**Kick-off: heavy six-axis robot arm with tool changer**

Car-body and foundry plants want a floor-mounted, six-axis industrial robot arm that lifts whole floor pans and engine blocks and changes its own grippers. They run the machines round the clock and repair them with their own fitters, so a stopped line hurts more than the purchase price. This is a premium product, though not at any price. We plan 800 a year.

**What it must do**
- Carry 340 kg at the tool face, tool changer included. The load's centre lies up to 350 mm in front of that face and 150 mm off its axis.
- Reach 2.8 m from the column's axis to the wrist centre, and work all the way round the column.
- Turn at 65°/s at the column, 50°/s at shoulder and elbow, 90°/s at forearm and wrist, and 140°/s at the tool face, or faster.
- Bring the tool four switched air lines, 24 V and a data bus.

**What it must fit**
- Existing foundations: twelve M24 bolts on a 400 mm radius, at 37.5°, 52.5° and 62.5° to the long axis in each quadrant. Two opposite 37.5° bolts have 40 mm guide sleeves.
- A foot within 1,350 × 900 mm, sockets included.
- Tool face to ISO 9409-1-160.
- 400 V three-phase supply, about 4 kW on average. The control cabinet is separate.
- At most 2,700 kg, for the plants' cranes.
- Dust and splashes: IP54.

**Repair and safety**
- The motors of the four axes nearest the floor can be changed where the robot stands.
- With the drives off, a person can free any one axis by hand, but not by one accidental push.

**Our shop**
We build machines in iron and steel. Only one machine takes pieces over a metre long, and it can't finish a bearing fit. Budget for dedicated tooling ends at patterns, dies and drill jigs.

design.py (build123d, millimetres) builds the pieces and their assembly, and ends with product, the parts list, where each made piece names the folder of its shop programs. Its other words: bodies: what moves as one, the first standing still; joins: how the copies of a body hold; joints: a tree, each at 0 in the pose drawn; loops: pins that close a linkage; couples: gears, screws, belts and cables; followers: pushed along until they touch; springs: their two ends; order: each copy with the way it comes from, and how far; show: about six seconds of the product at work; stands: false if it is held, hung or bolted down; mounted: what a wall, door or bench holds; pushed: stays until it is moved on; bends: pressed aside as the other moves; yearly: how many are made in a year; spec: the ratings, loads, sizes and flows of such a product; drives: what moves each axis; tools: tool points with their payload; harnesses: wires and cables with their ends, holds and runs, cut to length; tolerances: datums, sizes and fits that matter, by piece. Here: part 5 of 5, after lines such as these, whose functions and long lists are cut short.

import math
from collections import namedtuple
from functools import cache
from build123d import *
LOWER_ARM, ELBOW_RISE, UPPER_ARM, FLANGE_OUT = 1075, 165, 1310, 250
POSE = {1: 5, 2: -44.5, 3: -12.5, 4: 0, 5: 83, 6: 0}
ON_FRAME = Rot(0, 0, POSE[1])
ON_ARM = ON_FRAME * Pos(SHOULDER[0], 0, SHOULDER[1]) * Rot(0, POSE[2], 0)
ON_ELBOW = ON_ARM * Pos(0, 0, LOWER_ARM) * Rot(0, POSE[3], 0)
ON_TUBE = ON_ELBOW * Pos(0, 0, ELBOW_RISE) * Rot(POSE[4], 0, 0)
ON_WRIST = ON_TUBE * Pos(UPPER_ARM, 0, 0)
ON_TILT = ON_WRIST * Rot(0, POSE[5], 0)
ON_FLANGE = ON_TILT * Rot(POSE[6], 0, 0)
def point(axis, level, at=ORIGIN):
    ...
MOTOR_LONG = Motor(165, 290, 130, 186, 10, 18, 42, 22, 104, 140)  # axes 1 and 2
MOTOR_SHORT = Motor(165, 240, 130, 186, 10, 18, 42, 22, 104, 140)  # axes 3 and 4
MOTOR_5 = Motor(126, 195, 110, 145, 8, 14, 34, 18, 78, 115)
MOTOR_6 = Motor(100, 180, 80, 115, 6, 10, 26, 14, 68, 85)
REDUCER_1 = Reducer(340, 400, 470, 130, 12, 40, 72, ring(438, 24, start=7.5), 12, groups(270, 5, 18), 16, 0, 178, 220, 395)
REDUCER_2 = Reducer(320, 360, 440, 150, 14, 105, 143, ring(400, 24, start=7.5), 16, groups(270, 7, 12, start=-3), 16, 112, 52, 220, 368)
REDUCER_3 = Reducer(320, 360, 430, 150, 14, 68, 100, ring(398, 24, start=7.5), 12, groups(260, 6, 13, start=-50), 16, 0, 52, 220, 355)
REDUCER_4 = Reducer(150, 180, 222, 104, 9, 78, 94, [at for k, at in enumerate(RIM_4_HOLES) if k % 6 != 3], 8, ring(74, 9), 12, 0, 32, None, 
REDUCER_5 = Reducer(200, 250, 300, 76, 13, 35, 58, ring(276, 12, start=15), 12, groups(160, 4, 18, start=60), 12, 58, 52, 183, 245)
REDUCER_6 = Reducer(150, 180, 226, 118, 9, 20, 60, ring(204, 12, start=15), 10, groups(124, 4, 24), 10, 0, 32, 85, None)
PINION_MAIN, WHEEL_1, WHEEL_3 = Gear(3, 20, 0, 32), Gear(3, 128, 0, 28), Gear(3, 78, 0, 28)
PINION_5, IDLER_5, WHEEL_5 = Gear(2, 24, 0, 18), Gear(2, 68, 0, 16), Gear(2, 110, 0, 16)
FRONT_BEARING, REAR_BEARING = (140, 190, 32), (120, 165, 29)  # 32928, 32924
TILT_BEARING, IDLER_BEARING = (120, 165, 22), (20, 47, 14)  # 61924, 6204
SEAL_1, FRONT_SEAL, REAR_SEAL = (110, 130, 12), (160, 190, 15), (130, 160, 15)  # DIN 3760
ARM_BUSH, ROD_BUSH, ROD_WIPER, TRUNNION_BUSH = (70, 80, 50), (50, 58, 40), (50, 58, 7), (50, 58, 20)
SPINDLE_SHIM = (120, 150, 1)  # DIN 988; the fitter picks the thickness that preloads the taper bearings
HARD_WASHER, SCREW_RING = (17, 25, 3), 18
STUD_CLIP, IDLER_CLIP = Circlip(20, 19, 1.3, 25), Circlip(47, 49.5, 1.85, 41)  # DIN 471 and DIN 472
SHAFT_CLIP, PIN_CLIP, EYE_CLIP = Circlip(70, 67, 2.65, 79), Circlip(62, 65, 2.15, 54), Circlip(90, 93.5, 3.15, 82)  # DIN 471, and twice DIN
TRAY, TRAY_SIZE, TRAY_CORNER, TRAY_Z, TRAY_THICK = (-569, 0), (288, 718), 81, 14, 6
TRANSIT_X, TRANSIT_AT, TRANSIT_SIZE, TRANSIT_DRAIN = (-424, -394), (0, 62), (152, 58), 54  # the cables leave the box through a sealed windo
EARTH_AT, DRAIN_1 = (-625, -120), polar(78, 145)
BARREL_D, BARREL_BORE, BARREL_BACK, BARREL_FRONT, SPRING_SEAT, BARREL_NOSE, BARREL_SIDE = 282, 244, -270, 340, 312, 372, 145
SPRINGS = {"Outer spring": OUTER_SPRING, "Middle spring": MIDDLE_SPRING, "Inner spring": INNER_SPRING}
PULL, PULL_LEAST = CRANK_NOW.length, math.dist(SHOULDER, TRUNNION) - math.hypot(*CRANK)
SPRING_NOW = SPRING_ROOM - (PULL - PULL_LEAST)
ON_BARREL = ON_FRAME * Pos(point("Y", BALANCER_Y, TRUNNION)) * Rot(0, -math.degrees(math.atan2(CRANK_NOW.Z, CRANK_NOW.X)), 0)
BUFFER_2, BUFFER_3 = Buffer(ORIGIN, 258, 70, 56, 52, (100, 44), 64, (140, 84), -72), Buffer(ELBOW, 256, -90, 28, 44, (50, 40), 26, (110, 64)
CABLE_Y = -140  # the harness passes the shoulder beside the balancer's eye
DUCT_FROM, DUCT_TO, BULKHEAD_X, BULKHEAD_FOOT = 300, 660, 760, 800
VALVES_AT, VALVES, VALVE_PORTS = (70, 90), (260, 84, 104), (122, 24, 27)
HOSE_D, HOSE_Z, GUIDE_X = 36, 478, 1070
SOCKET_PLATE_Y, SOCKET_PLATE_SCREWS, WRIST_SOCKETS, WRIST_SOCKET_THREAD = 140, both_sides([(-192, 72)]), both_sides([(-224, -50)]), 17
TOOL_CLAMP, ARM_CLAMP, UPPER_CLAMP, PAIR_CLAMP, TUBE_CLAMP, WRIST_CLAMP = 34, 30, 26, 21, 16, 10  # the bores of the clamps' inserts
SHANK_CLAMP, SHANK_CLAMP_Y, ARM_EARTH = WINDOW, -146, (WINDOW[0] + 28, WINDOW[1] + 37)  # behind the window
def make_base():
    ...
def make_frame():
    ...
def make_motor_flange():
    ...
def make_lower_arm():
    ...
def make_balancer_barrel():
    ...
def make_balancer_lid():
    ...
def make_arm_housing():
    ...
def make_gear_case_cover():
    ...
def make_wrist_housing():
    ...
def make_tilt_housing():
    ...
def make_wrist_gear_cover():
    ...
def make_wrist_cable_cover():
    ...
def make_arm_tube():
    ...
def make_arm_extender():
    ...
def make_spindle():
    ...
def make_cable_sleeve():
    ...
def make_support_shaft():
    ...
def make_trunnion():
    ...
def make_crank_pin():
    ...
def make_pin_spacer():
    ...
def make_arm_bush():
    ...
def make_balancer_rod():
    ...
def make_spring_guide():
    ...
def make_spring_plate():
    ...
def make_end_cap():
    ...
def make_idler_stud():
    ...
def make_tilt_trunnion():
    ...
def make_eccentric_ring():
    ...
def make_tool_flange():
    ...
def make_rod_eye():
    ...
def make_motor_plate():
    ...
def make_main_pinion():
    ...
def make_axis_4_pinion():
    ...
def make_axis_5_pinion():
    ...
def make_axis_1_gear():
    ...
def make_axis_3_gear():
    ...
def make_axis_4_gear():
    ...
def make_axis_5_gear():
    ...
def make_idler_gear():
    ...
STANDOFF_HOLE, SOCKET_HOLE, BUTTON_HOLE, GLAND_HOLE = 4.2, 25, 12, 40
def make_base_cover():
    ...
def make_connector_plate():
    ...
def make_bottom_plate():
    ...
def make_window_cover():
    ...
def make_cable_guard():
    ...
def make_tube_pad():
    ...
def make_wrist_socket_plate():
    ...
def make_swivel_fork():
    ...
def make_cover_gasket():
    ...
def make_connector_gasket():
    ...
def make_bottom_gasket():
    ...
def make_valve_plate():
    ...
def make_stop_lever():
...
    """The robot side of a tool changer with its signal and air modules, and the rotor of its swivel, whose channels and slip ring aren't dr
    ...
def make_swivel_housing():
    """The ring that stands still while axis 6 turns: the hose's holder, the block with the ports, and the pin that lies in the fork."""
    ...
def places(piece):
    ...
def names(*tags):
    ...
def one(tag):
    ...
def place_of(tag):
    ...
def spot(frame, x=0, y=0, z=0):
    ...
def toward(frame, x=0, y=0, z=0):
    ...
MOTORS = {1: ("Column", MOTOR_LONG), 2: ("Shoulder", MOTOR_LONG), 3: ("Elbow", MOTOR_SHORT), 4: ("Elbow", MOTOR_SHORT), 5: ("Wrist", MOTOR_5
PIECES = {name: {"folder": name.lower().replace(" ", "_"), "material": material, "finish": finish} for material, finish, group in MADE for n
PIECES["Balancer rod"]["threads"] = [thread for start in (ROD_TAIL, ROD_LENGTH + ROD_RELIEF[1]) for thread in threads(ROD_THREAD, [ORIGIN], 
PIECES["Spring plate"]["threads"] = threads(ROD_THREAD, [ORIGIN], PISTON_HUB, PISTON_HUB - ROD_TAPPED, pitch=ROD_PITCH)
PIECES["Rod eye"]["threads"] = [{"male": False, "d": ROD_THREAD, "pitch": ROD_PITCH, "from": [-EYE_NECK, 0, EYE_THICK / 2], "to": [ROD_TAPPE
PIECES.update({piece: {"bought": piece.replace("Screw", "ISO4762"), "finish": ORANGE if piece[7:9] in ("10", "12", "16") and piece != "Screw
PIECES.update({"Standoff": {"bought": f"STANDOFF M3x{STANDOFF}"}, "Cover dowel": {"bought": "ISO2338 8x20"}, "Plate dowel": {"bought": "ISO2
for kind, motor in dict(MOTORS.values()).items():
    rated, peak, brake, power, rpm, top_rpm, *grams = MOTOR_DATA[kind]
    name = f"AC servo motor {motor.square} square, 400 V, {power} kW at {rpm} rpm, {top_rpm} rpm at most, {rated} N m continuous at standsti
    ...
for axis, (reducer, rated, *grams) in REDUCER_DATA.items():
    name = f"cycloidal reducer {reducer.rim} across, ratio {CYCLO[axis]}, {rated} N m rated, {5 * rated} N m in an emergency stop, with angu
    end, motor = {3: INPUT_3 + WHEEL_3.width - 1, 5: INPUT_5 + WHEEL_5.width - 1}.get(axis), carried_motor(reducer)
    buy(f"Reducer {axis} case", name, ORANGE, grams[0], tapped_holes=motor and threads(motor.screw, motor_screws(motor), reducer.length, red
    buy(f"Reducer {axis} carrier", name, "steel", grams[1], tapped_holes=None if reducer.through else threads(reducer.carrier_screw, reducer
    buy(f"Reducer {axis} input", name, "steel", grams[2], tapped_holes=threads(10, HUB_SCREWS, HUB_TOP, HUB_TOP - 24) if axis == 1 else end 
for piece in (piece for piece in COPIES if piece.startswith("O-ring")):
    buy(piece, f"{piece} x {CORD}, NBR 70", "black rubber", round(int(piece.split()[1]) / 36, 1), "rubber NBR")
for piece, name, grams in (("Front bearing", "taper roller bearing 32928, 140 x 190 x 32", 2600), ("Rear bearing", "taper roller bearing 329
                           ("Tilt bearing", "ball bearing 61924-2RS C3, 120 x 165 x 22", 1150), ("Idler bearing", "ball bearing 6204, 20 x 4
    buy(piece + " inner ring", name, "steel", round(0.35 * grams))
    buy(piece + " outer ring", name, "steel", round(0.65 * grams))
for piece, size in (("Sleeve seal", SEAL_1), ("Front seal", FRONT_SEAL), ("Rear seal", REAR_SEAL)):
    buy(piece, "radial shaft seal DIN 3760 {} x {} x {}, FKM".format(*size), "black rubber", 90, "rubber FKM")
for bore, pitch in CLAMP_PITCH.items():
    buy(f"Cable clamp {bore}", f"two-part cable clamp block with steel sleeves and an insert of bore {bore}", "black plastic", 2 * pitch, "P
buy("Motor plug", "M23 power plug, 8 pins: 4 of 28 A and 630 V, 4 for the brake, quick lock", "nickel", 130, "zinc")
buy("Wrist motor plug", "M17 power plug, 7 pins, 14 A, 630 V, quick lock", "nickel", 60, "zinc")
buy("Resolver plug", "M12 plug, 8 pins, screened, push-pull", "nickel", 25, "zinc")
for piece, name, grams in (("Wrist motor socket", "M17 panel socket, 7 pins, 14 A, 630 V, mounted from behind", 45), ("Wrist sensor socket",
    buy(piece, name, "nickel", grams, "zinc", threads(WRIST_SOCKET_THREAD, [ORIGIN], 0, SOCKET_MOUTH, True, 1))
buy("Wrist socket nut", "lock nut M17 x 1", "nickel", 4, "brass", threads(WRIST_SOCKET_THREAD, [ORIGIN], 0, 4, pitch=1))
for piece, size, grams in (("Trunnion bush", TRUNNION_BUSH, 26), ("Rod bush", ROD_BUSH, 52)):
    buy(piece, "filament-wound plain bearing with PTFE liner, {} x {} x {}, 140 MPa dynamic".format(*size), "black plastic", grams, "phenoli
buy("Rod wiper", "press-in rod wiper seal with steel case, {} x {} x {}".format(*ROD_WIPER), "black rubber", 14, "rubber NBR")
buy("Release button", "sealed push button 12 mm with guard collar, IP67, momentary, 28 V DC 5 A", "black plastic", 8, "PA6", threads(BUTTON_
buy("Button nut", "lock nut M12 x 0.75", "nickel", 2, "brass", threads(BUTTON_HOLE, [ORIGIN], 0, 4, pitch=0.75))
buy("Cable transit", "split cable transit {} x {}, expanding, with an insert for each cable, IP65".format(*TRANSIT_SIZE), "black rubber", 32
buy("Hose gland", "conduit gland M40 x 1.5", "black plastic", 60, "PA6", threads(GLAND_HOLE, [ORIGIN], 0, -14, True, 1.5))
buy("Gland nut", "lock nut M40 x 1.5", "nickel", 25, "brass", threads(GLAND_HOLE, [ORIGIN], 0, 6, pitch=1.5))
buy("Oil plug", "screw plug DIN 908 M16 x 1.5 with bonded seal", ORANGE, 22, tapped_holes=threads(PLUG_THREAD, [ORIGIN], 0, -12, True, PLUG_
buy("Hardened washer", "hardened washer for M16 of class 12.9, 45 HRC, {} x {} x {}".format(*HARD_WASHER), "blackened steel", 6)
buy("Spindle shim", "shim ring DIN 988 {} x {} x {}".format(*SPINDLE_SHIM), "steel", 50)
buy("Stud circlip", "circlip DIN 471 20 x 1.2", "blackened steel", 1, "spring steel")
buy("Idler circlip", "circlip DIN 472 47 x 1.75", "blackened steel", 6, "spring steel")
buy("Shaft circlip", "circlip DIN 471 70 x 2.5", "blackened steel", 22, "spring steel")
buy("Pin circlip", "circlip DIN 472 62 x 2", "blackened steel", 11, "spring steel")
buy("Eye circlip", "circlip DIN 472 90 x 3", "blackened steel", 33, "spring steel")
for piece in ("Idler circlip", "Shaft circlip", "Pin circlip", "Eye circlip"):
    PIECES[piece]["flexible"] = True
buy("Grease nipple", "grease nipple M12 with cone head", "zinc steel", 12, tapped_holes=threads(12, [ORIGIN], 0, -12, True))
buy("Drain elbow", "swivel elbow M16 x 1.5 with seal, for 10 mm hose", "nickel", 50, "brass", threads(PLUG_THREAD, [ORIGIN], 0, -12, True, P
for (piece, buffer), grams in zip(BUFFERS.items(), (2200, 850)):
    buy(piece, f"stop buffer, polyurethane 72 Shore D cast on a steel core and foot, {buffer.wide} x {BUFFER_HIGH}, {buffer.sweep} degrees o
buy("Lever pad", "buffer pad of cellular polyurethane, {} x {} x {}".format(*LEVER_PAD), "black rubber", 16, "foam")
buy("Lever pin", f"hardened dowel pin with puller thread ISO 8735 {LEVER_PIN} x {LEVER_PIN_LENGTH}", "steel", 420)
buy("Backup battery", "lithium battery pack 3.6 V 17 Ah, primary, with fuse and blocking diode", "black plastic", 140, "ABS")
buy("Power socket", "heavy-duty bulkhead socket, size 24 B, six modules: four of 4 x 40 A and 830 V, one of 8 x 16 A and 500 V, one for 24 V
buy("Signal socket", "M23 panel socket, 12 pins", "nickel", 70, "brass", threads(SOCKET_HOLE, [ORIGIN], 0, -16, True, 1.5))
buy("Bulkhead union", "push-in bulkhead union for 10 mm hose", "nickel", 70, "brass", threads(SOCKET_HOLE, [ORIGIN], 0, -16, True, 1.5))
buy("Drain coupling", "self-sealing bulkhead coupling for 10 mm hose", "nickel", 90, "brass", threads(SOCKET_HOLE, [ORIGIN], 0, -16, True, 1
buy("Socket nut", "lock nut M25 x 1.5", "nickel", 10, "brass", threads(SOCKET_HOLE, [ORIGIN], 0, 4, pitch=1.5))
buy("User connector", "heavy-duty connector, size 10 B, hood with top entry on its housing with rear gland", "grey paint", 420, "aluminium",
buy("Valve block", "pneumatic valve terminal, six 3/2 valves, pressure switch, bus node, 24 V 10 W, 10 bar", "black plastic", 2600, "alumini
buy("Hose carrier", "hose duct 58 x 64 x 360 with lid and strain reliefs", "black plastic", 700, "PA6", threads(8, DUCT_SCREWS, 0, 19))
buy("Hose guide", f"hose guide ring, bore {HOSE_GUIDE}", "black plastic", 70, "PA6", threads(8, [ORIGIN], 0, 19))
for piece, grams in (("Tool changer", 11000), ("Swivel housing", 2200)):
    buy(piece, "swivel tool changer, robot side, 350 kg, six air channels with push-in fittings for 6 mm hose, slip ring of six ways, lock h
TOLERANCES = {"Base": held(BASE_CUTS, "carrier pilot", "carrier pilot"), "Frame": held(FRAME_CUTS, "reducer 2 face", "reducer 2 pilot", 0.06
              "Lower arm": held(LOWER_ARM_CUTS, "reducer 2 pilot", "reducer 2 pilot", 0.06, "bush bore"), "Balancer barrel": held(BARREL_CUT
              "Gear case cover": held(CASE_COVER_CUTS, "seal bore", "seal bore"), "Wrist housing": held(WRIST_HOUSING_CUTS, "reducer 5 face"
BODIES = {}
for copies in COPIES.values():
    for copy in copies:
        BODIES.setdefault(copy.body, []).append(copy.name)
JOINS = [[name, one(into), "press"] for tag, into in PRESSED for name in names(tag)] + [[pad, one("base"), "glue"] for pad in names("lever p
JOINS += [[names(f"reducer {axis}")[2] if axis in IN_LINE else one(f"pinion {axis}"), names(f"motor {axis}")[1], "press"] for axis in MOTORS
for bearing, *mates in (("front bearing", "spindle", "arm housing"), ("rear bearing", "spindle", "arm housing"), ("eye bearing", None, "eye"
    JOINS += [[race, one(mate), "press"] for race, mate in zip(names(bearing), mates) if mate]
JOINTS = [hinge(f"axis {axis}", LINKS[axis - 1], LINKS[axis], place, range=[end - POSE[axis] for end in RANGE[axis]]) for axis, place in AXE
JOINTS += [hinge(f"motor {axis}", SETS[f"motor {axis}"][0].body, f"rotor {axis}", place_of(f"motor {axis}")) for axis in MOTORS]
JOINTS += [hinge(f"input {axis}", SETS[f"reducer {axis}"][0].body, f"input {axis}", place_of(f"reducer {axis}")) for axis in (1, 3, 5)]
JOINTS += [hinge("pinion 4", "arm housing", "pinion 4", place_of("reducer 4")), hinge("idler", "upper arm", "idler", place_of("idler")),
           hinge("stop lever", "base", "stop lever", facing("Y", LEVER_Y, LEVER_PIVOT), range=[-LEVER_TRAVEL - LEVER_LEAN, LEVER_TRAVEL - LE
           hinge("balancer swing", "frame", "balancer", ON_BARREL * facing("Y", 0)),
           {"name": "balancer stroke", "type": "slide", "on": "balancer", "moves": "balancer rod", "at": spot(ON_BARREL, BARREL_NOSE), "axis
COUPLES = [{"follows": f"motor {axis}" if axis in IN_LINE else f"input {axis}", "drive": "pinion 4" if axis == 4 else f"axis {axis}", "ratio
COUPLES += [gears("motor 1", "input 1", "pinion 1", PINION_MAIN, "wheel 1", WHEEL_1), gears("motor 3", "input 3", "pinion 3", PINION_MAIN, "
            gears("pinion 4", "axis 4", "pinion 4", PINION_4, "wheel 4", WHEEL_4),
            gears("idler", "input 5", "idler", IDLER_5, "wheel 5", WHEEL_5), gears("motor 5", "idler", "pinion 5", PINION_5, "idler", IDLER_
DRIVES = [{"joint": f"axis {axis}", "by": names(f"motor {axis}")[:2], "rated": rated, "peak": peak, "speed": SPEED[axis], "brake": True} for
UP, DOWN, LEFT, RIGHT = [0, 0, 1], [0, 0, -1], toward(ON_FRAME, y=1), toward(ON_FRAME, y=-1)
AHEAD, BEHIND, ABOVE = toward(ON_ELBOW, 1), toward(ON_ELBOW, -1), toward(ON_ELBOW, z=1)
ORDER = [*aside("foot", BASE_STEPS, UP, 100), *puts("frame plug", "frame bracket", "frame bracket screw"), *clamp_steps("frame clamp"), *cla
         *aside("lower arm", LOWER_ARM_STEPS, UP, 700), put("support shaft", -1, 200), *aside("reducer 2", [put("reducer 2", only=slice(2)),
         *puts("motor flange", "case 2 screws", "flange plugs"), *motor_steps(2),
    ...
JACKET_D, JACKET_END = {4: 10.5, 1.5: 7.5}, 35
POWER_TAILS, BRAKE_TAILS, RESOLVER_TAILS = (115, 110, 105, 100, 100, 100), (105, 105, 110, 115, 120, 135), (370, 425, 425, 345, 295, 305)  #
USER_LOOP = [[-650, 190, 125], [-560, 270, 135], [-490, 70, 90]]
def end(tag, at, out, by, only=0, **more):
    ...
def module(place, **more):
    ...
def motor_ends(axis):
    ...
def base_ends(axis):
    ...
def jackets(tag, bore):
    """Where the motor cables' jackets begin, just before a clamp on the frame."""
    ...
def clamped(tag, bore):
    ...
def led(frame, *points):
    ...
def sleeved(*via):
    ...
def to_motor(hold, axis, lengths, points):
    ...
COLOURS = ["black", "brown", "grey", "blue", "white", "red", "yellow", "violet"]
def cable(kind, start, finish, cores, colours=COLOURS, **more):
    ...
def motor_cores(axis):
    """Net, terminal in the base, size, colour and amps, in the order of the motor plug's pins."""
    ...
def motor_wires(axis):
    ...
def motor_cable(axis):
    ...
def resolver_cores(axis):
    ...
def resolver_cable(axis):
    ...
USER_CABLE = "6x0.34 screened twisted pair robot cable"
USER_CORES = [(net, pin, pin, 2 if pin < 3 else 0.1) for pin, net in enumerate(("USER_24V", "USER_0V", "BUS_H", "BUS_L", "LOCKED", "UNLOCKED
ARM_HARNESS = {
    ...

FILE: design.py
    "ends": {"user": end("sockets", (0, 0, -16), DOWN, "solder", 1, pitch=2.5),
             "air": end("sockets", (0, 0, -16), DOWN, "fitting", 2),
             "user socket": end("user connector", (0, 0, -HOOD_BACK), DOWN, "screw", pitch=2.5),
             "valve air": end("valves", (VALVE_PORTS[0], -VALVE_PORTS[1], VALVE_PORTS[2]), (1, 0, 0), "fitting"),
             "earth": module(3.3), "arm earth": {"on": one("arm earth screw"), "by": "ring M6", "at": spot(ON_ARM, *point("Y", SHANK_CLAMP_Y, ARM_EARTH)), "out": toward(ON_ARM, z=1), "row": RIGHT},
             "motor jackets": jackets("motor clamp", PAIR_CLAMP), "arm jackets": jackets("frame clamp", ARM_CLAMP),
             **{f"{name} pair": {**end("wrist sockets", (0, 0, SOCKET_BACK), DOWN, plug.kind, k, drawn=names("wrist sockets")[k]), "on": one("socket plate")} for k, (name, plug) in enumerate(WRIST_PAIRS.items())},
             **{name: words for axis in MOTORS for name, words in {**base_ends(axis), **(motor_ends(axis) if axis < 6 else {})}.items()}},
    "holds": {"base": {"by": one("transit"), "at": [sum(TRANSIT_X) / 2, *TRANSIT_AT], "along": [1, 0, 0]},
              "power loop": {"at": [-645, -15, 100], "along": [0.7, -0.7, 0]}, "brake loop": {"at": [-625, -195, 80], "along": [0.7, -0.7, 0]},
              "motors": clamped("motor clamp", PAIR_CLAMP), "rear": clamped("rear clamp", TUBE_CLAMP), "neck": clamped("neck clamp", TUBE_CLAMP),
              **{name: clamped(name + " clamp", bore) for bore, group in ((ARM_CLAMP, ("frame", "shank")), (UPPER_CLAMP, ("head", "elbow", "branch")), (TOOL_CLAMP, ("tool head", "tool elbow"))) for name in group}},
    "runs": [["user", 600, *USER_LOOP, "base"], ["air", 620, *USER_LOOP, "base"], ["earth", 120, "power loop"],
             *(sleeved(f"power {axis}", tail, "power loop") for axis, tail in zip(MOTORS, POWER_TAILS)), sleeved("power loop", 470, [-620, -120, 110], [-560, -190, 110], [-510, -110, 90], [-490, -20, 66], "base"),
             *([f"brake {axis}", tail, "brake loop"] for axis, tail in zip(MOTORS, BRAKE_TAILS)), sleeved("brake loop", 510, [-580, -260, 80], [-490, -260, 80], [-470, -100, 60], [-470, -20, 60], "base"),
             *([f"resolver {axis}", tail, [-580, 110, 115], [-540, 25, 70], "base"] for axis, tail in zip(MOTORS, RESOLVER_TAILS)),
             sleeved("base", 930, [-200, 18, 45], [-40, 22, 70], [0, 24, 170], [-10, 10, 380], "motor jackets", JACKET_END, "motors"),
             *to_motor("motors", 1, (455, 435), led(ON_FRAME, (120, 200, 490), (215, 225, 570))),
             *to_motor("motors", 2, (595, 635), led(ON_FRAME, (110, 240, 510), (140, 400, 700))),
             sleeved("base", 960, [-200, -18, 45], [-40, -20, 70], [0, -20, 170], [0, -20, 380], *led(ON_FRAME, (70, -70, 480)), "arm jackets", JACKET_END, "frame"),
             sleeved("frame", 820, *led(ON_FRAME, (340, CABLE_Y, 520), (420, CABLE_Y, 660)), *led(ON_ARM, (20, CABLE_Y, 60)), "shank"),
             ["shank", 190, *led(ON_ARM, (62, -185, 420), (80, -180, 455), (90, -160, 425)), "arm earth"],
             sleeved("shank", 725, *led(ON_ARM, (55, -270, 600), (42, -360, 830)), "head"),
             sleeved("shank", 735, *led(ON_ARM, (20, -270, 600), (-34, -360, 830)), "tool head"),
             sleeved("head", 835, *led(ON_ARM, (65, -390, 1160)), *led(ON_ELBOW, (135, -355, 255), (140, -215, 318)), "elbow"),
             {"via": ["tool head", 830, *led(ON_ARM, (-25, -380, 1160)), *led(ON_ELBOW, (60, -320, 255), (95, -205, 320)), "tool elbow"], "cover": "grey conduit 27"},
             sleeved("elbow", 185, "branch"),
             *to_motor("branch", 3, (695, 670), led(ON_ELBOW, (230, 140, 300), (275, 160, 130), (295, 125, -50))),
             *to_motor("branch", 4, (740, 720), led(ON_ELBOW, (226, 125, 340), (232, 180, 280), (250, 205, 140), (245, 215, -30), (170, 229, -80))),
             ["tool elbow", 1250, *led(ON_ELBOW, (110, 70, 320), (185, 135, 220), (170, 130, 70), (40, 60, -10), (-70, 30, -70), (-80, -10, -220), (30, -36, -290)), "user socket"],
             ["tool elbow", 615, *led(ON_ELBOW, (115, 70, 340), (200, 160, 368), (305, 135, 392), (280, 72, 418)), "valve air"],
             sleeved("branch", 1010, *led(ON_ELBOW, (215, 130, 300), (205, 145, 140), (130, 100, 10), (-20, 80, -30), (-90, 60, -110), (-220, 10, -120)), "rear"),
             sleeved("rear", 1434, *led(ON_ELBOW, (-275, 0, 140), (-180, 0, 168)), *led(ON_TUBE, (250, 0, 0), (750, 30, 0)), "neck"),
             *to_motor("neck", 5, (355, 345), led(ON_WRIST, (-305, 85, 30), (-315, 150, 40), (-275, 190, 20))),
             *(["neck", 185, f"{name} pair"] for name in WRIST_PAIRS)],
    "wires": [wire for axis in MOTORS for wire in motor_wires(axis)] + [["PE", "earth.1", "arm earth.1", "2.5 mm2 green-yellow PTFE flex 600 V"]],
    "cables": [*(make(axis) for axis in MOTORS for make in (motor_cable, resolver_cable)), cable(USER_CABLE, "user", "user socket", USER_CORES), {"kind": "grey PU hose 10x7", "d": 10, "from": "air", "to": "valve air"}]}
# Motor 6's leads are plugged through the open bearing seat, before the trunnion goes on over them. The clamp on the trunnion turns with the motor, so nothing works at its plugs;
# from there thin cores and pairs wind and unwind round axis 5 in a flat loop.
WRIST_HARNESS = {
    "name": "Wrist", "after": one("plug 6"),
    "ends": {**motor_ends(6), **{f"{name} pair": end("wrist sockets", (0, 0, SOCKET_MOUTH), UP, plug.kind, k, after=one("socket plate screws")) for k, (name, plug) in enumerate(WRIST_PAIRS.items())}},
    "holds": {name: {**clamped(name + " clamp", WRIST_CLAMP), "after": one(name + " clamp")} for name in ("tilt", "wrist")},
    "runs": [*(sleeved(f"{name} 6", length, *led(ON_TILT, (-15, 165, -12), (-10, 205, -50), (28, 196, -68)), "tilt") for name, length in zip(WRIST_PAIRS, (230, 240))),
             {"via": ["tilt", 385, *led(ON_WRIST, (35, 191, -70), (66, 190, -15), (18, 188, 38), (-62, 184, 20)), "wrist"], "cover": "braid"},
             sleeved("wrist", 140, *led(ON_WRIST, (-185, 195, -72), (-210, 228, -68)), "motor pair"), sleeved("wrist", 200, *led(ON_WRIST, (-195, 200, -55), (-220, 225, 0)), "sensor pair")],
    "wires": [[net, f"motor pair.{pin}", f"motor 6.{pin}", f"{mm2} mm2 {colour} PTFE flex 600 V", amps] for pin, (net, _, mm2, colour, amps) in enumerate(motor_cores(6), 1)],
    "cables": [cable("2x0.14 screened twisted pair PTFE robot cable", "sensor pair", "sensor 6", resolver_cores(6)[k::4], COLOURS[k::4], d=3) for k in range(4)]}
BRAKE_HARNESS = {
    "name": "Brake supply", "after": one("plug 4"),
    "ends": {"power": module(-2.5, pitch=6), "board": {"board": one("brake board"), "ref": "J1"}, "earth": {"on": one("earth screw"), "by": "ring M6", "at": [*EARTH_AT, TRAY_Z], "out": [0, 1, 0], "row": UP}},
    "runs": [["power", 190, [-660, -60, 105], "board"], ["power", 400, [-660, 0, 70], [-610, 70, 45], [-600, -20, 30], "earth"]],
    "wires": [[net, f"power.{pin}", f"board.{pin}", f"1 mm2 {colour}", amps] for pin, (net, colour, amps) in enumerate((("+24V", "red", 1), ("BRAKE", "brown", 4.5), ("GND", "blue", 2.3), ("GND", "blue", 2.3)), 1)]
    + [["PE", "power.5", "earth.1", "4 mm2 green-yellow"]]}
VALVE_HARNESS = {
    "name": "Valve signals",
    "ends": {"hood": {**end("user connector", (0, 0, HOOD_HIGH), UP, "heavy-duty", drawn=one("user connector"), amps=16), "on": one("plug bracket")}, "valves": end("valves", VALVE_PORTS, (1, 0, 0), "screw", pitch=2.5)},
    "runs": [["hood", 950, *led(ON_ELBOW, (380, 20, -220), (350, 135, 80), (340, 150, 300), (290, 120, 415)), "valves"]],
    "cables": [cable(USER_CABLE, "hood", "valves", USER_CORES)]}
LINK_HARNESS = {
    "name": "Measuring link", "after": one("plug 4"),
    "ends": {"socket": end("sockets", (0, 0, -16), DOWN, "solder", pitch=2.2), "board": {"board": one("measuring board"), "ref": "J7"}},
    "runs": [["socket", 390, [-660, 240, 100], [-630, 330, 120], [-580, 300, 140], "board"]],
    "cables": [cable("8x0.14 screened cable", "socket", "board", [(net, k, pin, 0.3 if k < 3 else 0.02) for k, (net, pin) in enumerate((("+24V", 1), ("GND", 6), ("TX_P", 2), ("TX_N", 7), ("RX_P", 3), ("RX_N", 8), ("PTC0", 4), ("PTC6", 9)), 1)])]}
BATTERY_HARNESS = {
    "name": "Battery", "after": one("battery screws"),
    "ends": {"pack": end("battery", (0, 28, 36), UP, "lead"), "board": {"board": one("measuring board"), "ref": "J8"}},
    "runs": [{"via": ["pack", 575, [-520, -125, 125], [-500, 0, 130], [-500, 180, 125], "board"], "cover": "sleeve"}],
    "wires": [["VBAT", "pack.1", "board.1", "AWG22 red", 0.05], ["GND", "pack.2", "board.2", "AWG22 black", 0.05]]}

DRAIN_HARNESS = {
    "name": "Axis 1 drain", "after": one("plug 4"),
    "ends": {"elbow": end("drain elbow", (-26, 0, 26), (-1, 0, 0), "fitting"), "coupling": end("sockets", (0, 0, -16), DOWN, "fitting", 3)},
    "holds": {"transit": {"by": one("transit"), "at": [sum(TRANSIT_X) / 2, TRANSIT_DRAIN, TRANSIT_AT[1]], "along": [-1, 0, 0]}},
    "runs": [["elbow", 340, [-170, 52, 100], [-300, 58, 70], "transit", 560, [-490, 20, 45], [-570, -110, 40], [-650, 50, 50], "coupling"]],
    "cables": [{"kind": "PU hose 10x7", "d": 10, "from": "elbow", "to": "coupling"}]}
# The process hose ends on the swivel's housing, so axis 6 doesn't wind it up. It has a fixed length and no retraction store: with a tool fitted it winds round
# the wrist and is taut at 265 degrees of axis 4, so the controller keeps that axis within 250 while this hose is on.
AIR_TAILS, AIR_COLOURS = (400, 380, 355, 330, 310, 290), ("green", "red", "blue", "black", "yellow", "white")  # lock, unlock, and the tool's four
HOSE_HARNESS = {
    "name": "Process hose",
    "ends": {**{f"valve {k}": end("valves", (27 * k - 71, 18, 84), UP, "fitting") for k, _ in enumerate(AIR_TAILS, 1)}, "node": end("valves", (-84, -20, VALVES[2] + 26), UP, "M12 8"),
             **{f"air {k}": end("changer", point("Y", SWIVEL_PORTS_Y + AIR_FITTING[1], at), (0, 1, 0), "fitting", 1) for k, at in enumerate(AIR_PORTS, 1)},
             "signals": end("changer", point("Y", SWIVEL_PORTS_Y, SIGNAL_PORT), (0, 1, 0), "M12 8", 1)},
    "holds": {**{name: {"by": one("hose carrier"), "at": spot(place_of("hose carrier"), x, 0, DUCT_Z), "along": AHEAD} for name, x in (("duct", DUCT_FROM + 10), ("duct end", DUCT_TO - 10))},
              "gland": {"by": one("gland"), "at": spot(place_of("gland"), z=24), "along": AHEAD},
              "swivel": {"by": names("changer")[1], "at": spot(places("Swivel housing")[0], HOSE_PORT[0], HOSE_HOLDER_Y, HOSE_PORT[1]), "along": toward(ON_TILT, z=-1)}},
    "runs": [*([f"valve {k}", tail, *led(ON_ELBOW, (27 * k + 15, 70, 540), (235, 10, 450)), "duct"] for k, tail in enumerate(AIR_TAILS, 1)),
             ["node", 455, *led(ON_ELBOW, (50, 40, 610), (200, 0, 450)), "duct"], sleeved("duct", DUCT_TO - DUCT_FROM - 20, "duct end", 155, "gland"),
             {"via": ["gland", 1644, spot(place_of("hose guide"), z=GUIDE_HEIGHT), *led(ON_WRIST, (60, -50, 300), (280, -220, 180), (300, -230, -80)), "swivel"], "cover": f"conduit {HOSE_D - 10}"},
             *(["swivel", 109, f"air {k}"] for k, _ in enumerate(AIR_PORTS, 1)), ["swivel", 85, "signals"]],
    "cables": [*({"kind": f"{colour} PU hose 6x4", "d": 6, "from": f"valve {k}", "to": f"air {k}"} for k, colour in enumerate(AIR_COLOURS, 1)), cable(USER_CABLE, "node", "signals", USER_CORES)]}
HARNESSES = [WRIST_HARNESS, ARM_HARNESS, BRAKE_HARNESS, LINK_HARNESS, BATTERY_HARNESS, DRAIN_HARNESS, VALVE_HARNESS, HOSE_HARNESS]


def placed(piece, shape):
    return [place * shape for place in places(piece)]


if __name__ == "__main__":
    assembly = Compound(children=[
        places("Base")[0] * make_base(),  # Base-1
        places("Base cover")[0] * make_base_cover(),  # Base cover-1
        places("Bottom plate")[0] * make_bottom_plate(),  # Bottom plate-1
        places("Measuring board")[0] * make_measuring_board(),  # Measuring board-1
        *placed("Standoff", make_standoff()),  # Standoff
        places("Backup battery")[0] * make_battery(),  # Backup battery-1
        places("Drain elbow")[0] * make_drain_elbow(),  # Drain elbow-1
        places("Connector plate")[0] * make_connector_plate(),  # Connector plate-1
        places("Brake release board")[0] * make_brake_release_board(),  # Brake release board-1
        places("Power socket")[0] * make_power_socket(),  # Power socket-1
        *placed("Signal socket", make_round_socket()),  # Signal socket
        places("Bulkhead union")[0] * make_bulkhead_union(),  # Bulkhead union-1
        places("Drain coupling")[0] * make_drain_coupling(),  # Drain coupling-1
        *placed("Socket nut", make_lock_nut(SOCKET_HOLE, 30)),  # Socket nut
        *placed("Release button", make_release_button()),  # Release button
        *placed("Button nut", make_lock_nut(BUTTON_HOLE, 15)),  # Button nut
        places("Cable transit")[0] * make_cable_transit(),  # Cable transit-1
        places("Cover gasket")[0] * make_cover_gasket(),  # Cover gasket-1
        places("Connector gasket")[0] * make_connector_gasket(),  # Connector gasket-1
        places("Bottom gasket")[0] * make_bottom_gasket(),  # Bottom gasket-1
        places("Stop lever")[0] * make_stop_lever(),  # Stop lever-1
        places("Lever pin")[0] * make_lever_pin(),  # Lever pin-1
        *placed("Lever pad", make_lever_pad()),  # Lever pad
        places("Cable sleeve")[0] * make_cable_sleeve(),  # Cable sleeve-1
        places("Frame")[0] * make_frame(),  # Frame-1
        places("Frame bracket")[0] * make_frame_bracket(),  # Frame bracket-1
        places("Reducer 1 case")[0] * make_reducer_case(REDUCER_1),  # Reducer 1 case-1
        places("Reducer 1 carrier")[0] * make_reducer_carrier(REDUCER_1),  # Reducer 1 carrier-1
        places("Reducer 1 input")[0] * make_centre_gear(),  # Reducer 1 input-1
        *placed("O-ring 220", make_o_ring(220)),  # O-ring 220
        places("O-ring 395")[0] * make_o_ring(395),  # O-ring 395-1
        places("Axis 1 gear")[0] * make_axis_1_gear(),  # Axis 1 gear-1
        places("Sleeve seal")[0] * make_lip_seal(SEAL_1),  # Sleeve seal-1
        places("Column motor")[0] * make_motor(MOTOR_LONG),  # Column motor-1
        places("Column motor rotor")[0] * make_rotor(MOTOR_LONG),  # Column motor rotor-1
        places("Column motor brake")[0] * make_brake(MOTOR_LONG),  # Column motor brake-1
        places("Column motor resolver")[0] * make_resolver(),  # Column motor resolver-1
        places("Shoulder motor")[0] * make_motor(MOTOR_LONG),  # Shoulder motor-1
        places("Shoulder motor rotor")[0] * make_rotor(MOTOR_LONG),  # Shoulder motor rotor-1
        places("Shoulder motor brake")[0] * make_brake(MOTOR_LONG),  # Shoulder motor brake-1
        places("Shoulder motor resolver")[0] * make_resolver(),  # Shoulder motor resolver-1
        *placed("O-ring 140", make_o_ring(140)),  # O-ring 140
        *placed("Motor plug", make_plug(POWER_PLUG)),  # Motor plug
        *placed("Wrist motor plug", make_plug(SMALL_PLUG)),  # Wrist motor plug
        *placed("Resolver plug", make_plug(RESOLVER_PLUG)),  # Resolver plug
        *placed("Main pinion", make_main_pinion()),  # Main pinion
        *placed("Oil plug", make_oil_plug()),  # Oil plug
        places("Reducer 2 case")[0] * make_reducer_case(REDUCER_2),  # Reducer 2 case-1
        places("Reducer 2 carrier")[0] * make_reducer_carrier(REDUCER_2),  # Reducer 2 carrier-1
        places("Reducer 2 input")[0] * make_input_gear(REDUCER_2, MOTOR_LONG, 120),  # Reducer 2 input-1
        places("O-ring 368")[0] * make_o_ring(368),  # O-ring 368-1
        places("Motor flange")[0] * make_motor_flange(),  # Motor flange-1
        places("Support shaft")[0] * make_support_shaft(),  # Support shaft-1
        *placed("Trunnion", make_trunnion()),  # Trunnion
        places("Grease nipple")[0] * make_grease_nipple(),  # Grease nipple-1
        places("Shaft circlip")[0] * make_circlip(SHAFT_CLIP),  # Shaft circlip-1
        *placed("Pin circlip", make_circlip(PIN_CLIP)),  # Pin circlip
        *placed("Cable clamp 34", make_clamp(TOOL_CLAMP)),  # Cable clamp 34
        *placed("Cable clamp 30", make_clamp(ARM_CLAMP)),  # Cable clamp 30
        *placed("Cable clamp 26", make_clamp(UPPER_CLAMP)),  # Cable clamp 26
        places("Cable clamp 21")[0] * make_clamp(PAIR_CLAMP),  # Cable clamp 21-1
        places("Balancer barrel")[0] * make_balancer_barrel(),  # Balancer barrel-1
        places("Balancer lid")[0] * make_balancer_lid(),  # Balancer lid-1
        *placed("Rod bush", make_lined_bush(ROD_BUSH)),  # Rod bush
        places("Rod wiper")[0] * make_rod_wiper(),  # Rod wiper-1
        *placed("Trunnion bush", make_lined_bush(TRUNNION_BUSH)),  # Trunnion bush
        places("Outer spring")[0] * make_outer_spring(),  # Outer spring-1
        places("Middle spring")[0] * make_middle_spring(),  # Middle spring-1
        places("Inner spring")[0] * make_inner_spring(),  # Inner spring-1
        places("Balancer rod")[0] * make_balancer_rod(),  # Balancer rod-1
        places("Spring plate")[0] * make_spring_plate(),  # Spring plate-1
        places("Rod eye")[0] * make_rod_eye(),  # Rod eye-1
        places("Spring guide")[0] * make_spring_guide(),  # Spring guide-1
        places("Eye bearing inner ring")[0] * make_spherical_race(True),  # Eye bearing inner ring-1
        places("Eye bearing outer ring")[0] * make_spherical_race(False),  # Eye bearing outer ring-1
        places("Eye circlip")[0] * make_circlip(EYE_CLIP),  # Eye circlip-1
        places("Lower arm")[0] * make_lower_arm(),  # Lower arm-1
        *placed("Hardened washer", make_washer(HARD_WASHER)),  # Hardened washer
        *placed("O-ring 18", make_o_ring(SCREW_RING)),  # O-ring 18
        places("Arm bush")[0] * make_arm_bush(),  # Arm bush-1
        places("Crank pin")[0] * make_crank_pin(),  # Crank pin-1
        *placed("Pin spacer", make_pin_spacer()),  # Pin spacer
        places("Cable guard")[0] * make_cable_guard(),  # Cable guard-1
        places("Window cover")[0] * make_window_cover(),  # Window cover-1
        places("Shoulder buffer")[0] * make_buffer(BUFFER_2),  # Shoulder buffer-1
        places("Elbow buffer")[0] * make_buffer(BUFFER_3),  # Elbow buffer-1
        places("Arm housing")[0] * make_arm_housing(),  # Arm housing-1
        places("Reducer 3 case")[0] * make_reducer_case(REDUCER_3),  # Reducer 3 case-1
        places("Reducer 3 carrier")[0] * make_reducer_carrier(REDUCER_3),  # Reducer 3 carrier-1
        places("Reducer 3 input")[0] * make_input_shaft(REDUCER_3, INPUT_3, WHEEL_3),  # Reducer 3 input-1
        places("O-ring 355")[0] * make_o_ring(355),  # O-ring 355-1
        places("Axis 3 gear")[0] * make_axis_3_gear(),  # Axis 3 gear-1
        *placed("End cap", make_end_cap()),  # End cap
        *placed("Elbow motor", make_motor(MOTOR_SHORT)),  # Elbow motor
        *placed("Elbow motor rotor", make_rotor(MOTOR_SHORT)),  # Elbow motor rotor
        *placed("Elbow motor brake", make_brake(MOTOR_SHORT)),  # Elbow motor brake
        *placed("Elbow motor resolver", make_resolver()),  # Elbow motor resolver
        places("Axis 4 pinion")[0] * make_axis_4_pinion(),  # Axis 4 pinion-1
        places("Eccentric ring")[0] * make_eccentric_ring(),  # Eccentric ring-1
        places("Reducer 4 case")[0] * make_reducer_case(REDUCER_4),  # Reducer 4 case-1
        places("Reducer 4 carrier")[0] * make_reducer_carrier(REDUCER_4),  # Reducer 4 carrier-1
        places("Reducer 4 input")[0] * make_input_gear(REDUCER_4, MOTOR_SHORT, 60),  # Reducer 4 input-1
        places("O-ring 175")[0] * make_o_ring(175),  # O-ring 175-1
        places("Front bearing inner ring")[0] * make_race(FRONT_BEARING, inner=True),  # Front bearing inner ring-1
        places("Front bearing outer ring")[0] * make_race(FRONT_BEARING, inner=False),  # Front bearing outer ring-1
        places("Rear bearing inner ring")[0] * make_race(REAR_BEARING, inner=True),  # Rear bearing inner ring-1
        places("Rear bearing outer ring")[0] * make_race(REAR_BEARING, inner=False),  # Rear bearing outer ring-1
        places("Front seal")[0] * make_lip_seal(FRONT_SEAL),  # Front seal-1
        places("Rear seal")[0] * make_lip_seal(REAR_SEAL),  # Rear seal-1
        places("Gear case cover")[0] * make_gear_case_cover(),  # Gear case cover-1
        *placed("Cover dowel", make_dowel(8, 20)),  # Cover dowel
        *placed("Cable clamp 16", make_clamp(TUBE_CLAMP)),  # Cable clamp 16
        places("Axis 4 spindle")[0] * make_spindle(),  # Axis 4 spindle-1
        places("Spindle shim")[0] * make_washer(SPINDLE_SHIM),  # Spindle shim-1
        places("Axis 4 gear")[0] * make_axis_4_gear(),  # Axis 4 gear-1
        places("Arm tube")[0] * make_arm_tube(),  # Arm tube-1
        places("Tube pad")[0] * make_tube_pad(),  # Tube pad-1
        places("Arm extender")[0] * make_arm_extender(),  # Arm extender-1
        places("Wrist housing")[0] * make_wrist_housing(),  # Wrist housing-1
        places("Reducer 5 case")[0] * make_reducer_case(REDUCER_5),  # Reducer 5 case-1
        places("Reducer 5 carrier")[0] * make_reducer_carrier(REDUCER_5),  # Reducer 5 carrier-1
        places("Reducer 5 input")[0] * make_input_shaft(REDUCER_5, INPUT_5, WHEEL_5),  # Reducer 5 input-1
        places("O-ring 183")[0] * make_o_ring(183),  # O-ring 183-1
        places("O-ring 245")[0] * make_o_ring(245),  # O-ring 245-1
        places("Axis 5 gear")[0] * make_axis_5_gear(),  # Axis 5 gear-1
        places("Motor plate")[0] * make_motor_plate(),  # Motor plate-1
        *placed("Plate dowel", make_dowel(6, 20)),  # Plate dowel
        places("Wrist motor")[0] * make_motor(MOTOR_5),  # Wrist motor-1
        places("Wrist motor rotor")[0] * make_rotor(MOTOR_5),  # Wrist motor rotor-1
        places("Wrist motor brake")[0] * make_brake(MOTOR_5),  # Wrist motor brake-1
        places("Wrist motor resolver")[0] * make_resolver(),  # Wrist motor resolver-1
        places("O-ring 115")[0] * make_o_ring(115),  # O-ring 115-1
        places("Idler stud")[0] * make_idler_stud(),  # Idler stud-1
        places("Idler bearing inner ring")[0] * make_race(IDLER_BEARING, inner=True),  # Idler bearing inner ring-1
        places("Idler bearing outer ring")[0] * make_race(IDLER_BEARING, inner=False),  # Idler bearing outer ring-1
        places("Idler gear")[0] * make_idler_gear(),  # Idler gear-1
        places("Idler circlip")[0] * make_circlip(IDLER_CLIP),  # Idler circlip-1
        places("Stud circlip")[0] * make_circlip(STUD_CLIP),  # Stud circlip-1
        places("Axis 5 pinion")[0] * make_axis_5_pinion(),  # Axis 5 pinion-1
        places("Tilt bearing inner ring")[0] * make_race(TILT_BEARING, inner=True),  # Tilt bearing inner ring-1
        places("Tilt bearing outer ring")[0] * make_race(TILT_BEARING, inner=False),  # Tilt bearing outer ring-1
        places("Wrist gear cover")[0] * make_wrist_gear_cover(),  # Wrist gear cover-1
        places("Wrist cable cover")[0] * make_wrist_cable_cover(),  # Wrist cable cover-1
        places("Wrist socket plate")[0] * make_wrist_socket_plate(),  # Wrist socket plate-1
        places("Wrist motor socket")[0] * make_wrist_socket(SMALL_PLUG),  # Wrist motor socket-1
        places("Wrist sensor socket")[0] * make_wrist_socket(RESOLVER_PLUG),  # Wrist sensor socket-1
        *placed("Wrist socket nut", make_lock_nut(WRIST_SOCKET_THREAD, 21)),  # Wrist socket nut
        *placed("Cable clamp 10", make_clamp(WRIST_CLAMP)),  # Cable clamp 10
        places("Tilt housing")[0] * make_tilt_housing(),  # Tilt housing-1
        places("Tilt trunnion")[0] * make_tilt_trunnion(),  # Tilt trunnion-1
        places("Reducer 6 case")[0] * make_reducer_case(REDUCER_6),  # Reducer 6 case-1
        places("Reducer 6 carrier")[0] * make_reducer_carrier(REDUCER_6),  # Reducer 6 carrier-1
        places("Reducer 6 input")[0] * make_input_gear(REDUCER_6, MOTOR_6, 60),  # Reducer 6 input-1
        *placed("O-ring 85", make_o_ring(85)),  # O-ring 85
        places("Flange motor")[0] * make_motor(MOTOR_6),  # Flange motor-1
        places("Flange motor rotor")[0] * make_rotor(MOTOR_6),  # Flange motor rotor-1
        places("Flange motor brake")[0] * make_brake(MOTOR_6),  # Flange motor brake-1
        places("Flange motor resolver")[0] * make_resolver(),  # Flange motor resolver-1
        places("Tool flange")[0] * make_tool_flange(),  # Tool flange-1
        places("Plug bracket")[0] * make_plug_bracket(),  # Plug bracket-1
        places("User connector")[0] * make_user_connector(),  # User connector-1
        places("Valve plate")[0] * make_valve_plate(),  # Valve plate-1
        places("Valve block")[0] * make_valve_block(),  # Valve block-1
        places("Hose rail")[0] * make_hose_rail(),  # Hose rail-1
        places("Hose carrier")[0] * make_hose_carrier(),  # Hose carrier-1
        places("Hose arm")[0] * make_hose_arm(),  # Hose arm-1
        places("Hose bulkhead")[0] * make_hose_bulkhead(),  # Hose bulkhead-1
        places("Hose gland")[0] * make_hose_gland(),  # Hose gland-1
        places("Gland nut")[0] * make_lock_nut(GLAND_HOLE, 48, 6),  # Gland nut-1
        places("Hose guide")[0] * make_hose_guide(),  # Hose guide-1
        places("Tool dowel")[0] * make_dowel(12, 40),  # Tool dowel-1
        places("Tool changer")[0] * make_tool_changer(),  # Tool changer-1
        places("Swivel housing")[0] * make_swivel_housing(),  # Swivel housing-1
        places("Swivel fork")[0] * make_swivel_fork(),  # Swivel fork-1
        *placed("Screw M3x8", make_screw(3, 8)),  # Screw M3x8
        *placed("Screw M4x12", make_screw(4, 12)),  # Screw M4x12
        places("Screw M6x8")[0] * make_screw(6, 8),  # Screw M6x8-1
        *placed("Screw M6x16", make_screw(6, 16)),  # Screw M6x16
        *placed("Screw M6x25", make_screw(6, 25)),  # Screw M6x25
        *placed("Screw M6x30", make_screw(6, 30)),  # Screw M6x30
        *placed("Screw M6x35", make_screw(6, 35)),  # Screw M6x35
        *placed("Screw M6x60", make_screw(6, 60)),  # Screw M6x60
        *placed("Screw M6x70", make_screw(6, 70)),  # Screw M6x70
        *placed("Screw M8x10", make_screw(8, 10)),  # Screw M8x10
        *placed("Screw M8x12", make_screw(8, 12)),  # Screw M8x12
        *placed("Screw M8x16", make_screw(8, 16)),  # Screw M8x16
        *placed("Screw M8x20", make_screw(8, 20)),  # Screw M8x20
        *placed("Screw M8x25", make_screw(8, 25)),  # Screw M8x25
        *placed("Screw M8x40", make_screw(8, 40)),  # Screw M8x40
        *placed("Screw M8x70", make_screw(8, 70)),  # Screw M8x70
        *placed("Screw M10x30", make_screw(10, 30)),  # Screw M10x30
        *placed("Screw M10x35", make_screw(10, 35)),  # Screw M10x35
        *placed("Screw M10x40", make_screw(10, 40)),  # Screw M10x40
        places("Screw M10x45")[0] * make_screw(10, 45),  # Screw M10x45-1
        *placed("Screw M10x60", make_screw(10, 60)),  # Screw M10x60
        *placed("Screw M12x30", make_screw(12, 30)),  # Screw M12x30
        *placed("Screw M12x40", make_screw(12, 40)),  # Screw M12x40
        *placed("Screw M12x50", make_screw(12, 50)),  # Screw M12x50
        *placed("Screw M12x55", make_screw(12, 55)),  # Screw M12x55
        *placed("Screw M12x60", make_screw(12, 60)),  # Screw M12x60
        *placed("Screw M12x80", make_screw(12, 80)),  # Screw M12x80
        *placed("Screw M16x60", make_screw(16, 60)),  # Screw M16x60
        *placed("Screw M16x70", make_screw(16, 70)),  # Screw M16x70
        *placed("Screw M16x100", make_screw(16, 100)),  # Screw M16x100
        *placed("Screw M16x140", make_screw(16, 140)),  # Screw M16x140
    ])

product = {
    "name": "Six-axis industrial robot arm, 340 kg payload, 2.8 m reach",
    "yearly": 800,
    "pieces": PIECES,
    "bodies": BODIES,
    "joins": JOINS,
    "joints": JOINTS,
    "couples": COUPLES,
    "loops": [{"between": ["balancer rod", "lower arm"], "at": spot(ON_BARREL, PULL), "axis": LEFT}],
    "followers": [{"joint": "stop lever", "between": ["Stop lever-1", "Frame-1"], "pushed": True}],
    "bends": [[pad, one("lever")] for pad in names("lever pads")],
    "springs": [{"copy": piece + "-1", "from": ["balancer rod", spot(ON_BARREL, SPRING_SEAT - SPRING_NOW + spring.plate)], "to": ["balancer", spot(ON_BARREL, SPRING_SEAT - spring.seat)]} for piece, spring in SPRINGS.items()],
    "drives": DRIVES,
    "tools": [{"on": "Tool flange-1", "at": spot(ON_FLANGE, FLANGE_OUT), "payload_kg": 340}],
    "harnesses": HARNESSES,
    "tolerances": TOLERANCES,
    "order": ORDER,
    "show": [{"move": {f"axis {axis}": angle - POSE[axis] for axis, angle in zip(POSE, angles)}, "seconds": seconds} for angles, seconds in (
        ((-50, 35, 15, 0, 40, -60), 1.6), ((-50, 0, -10, 0, 90, -60), 0.8), ((40, 10, -25, 90, 45, 60), 1.3), ((70, 40, 5, 0, 45, 120), 1.1), (POSE.values(), 1.6))],
    "stands": False,
    "mounted": ["Base-1"],
    # IP54: the base's box is closed by three gaskets, the cable transit and sealed buttons and sockets.
    "spec": {"grams": 2450000, "volts": 400, "watts": 4000, "ip": 54},
}
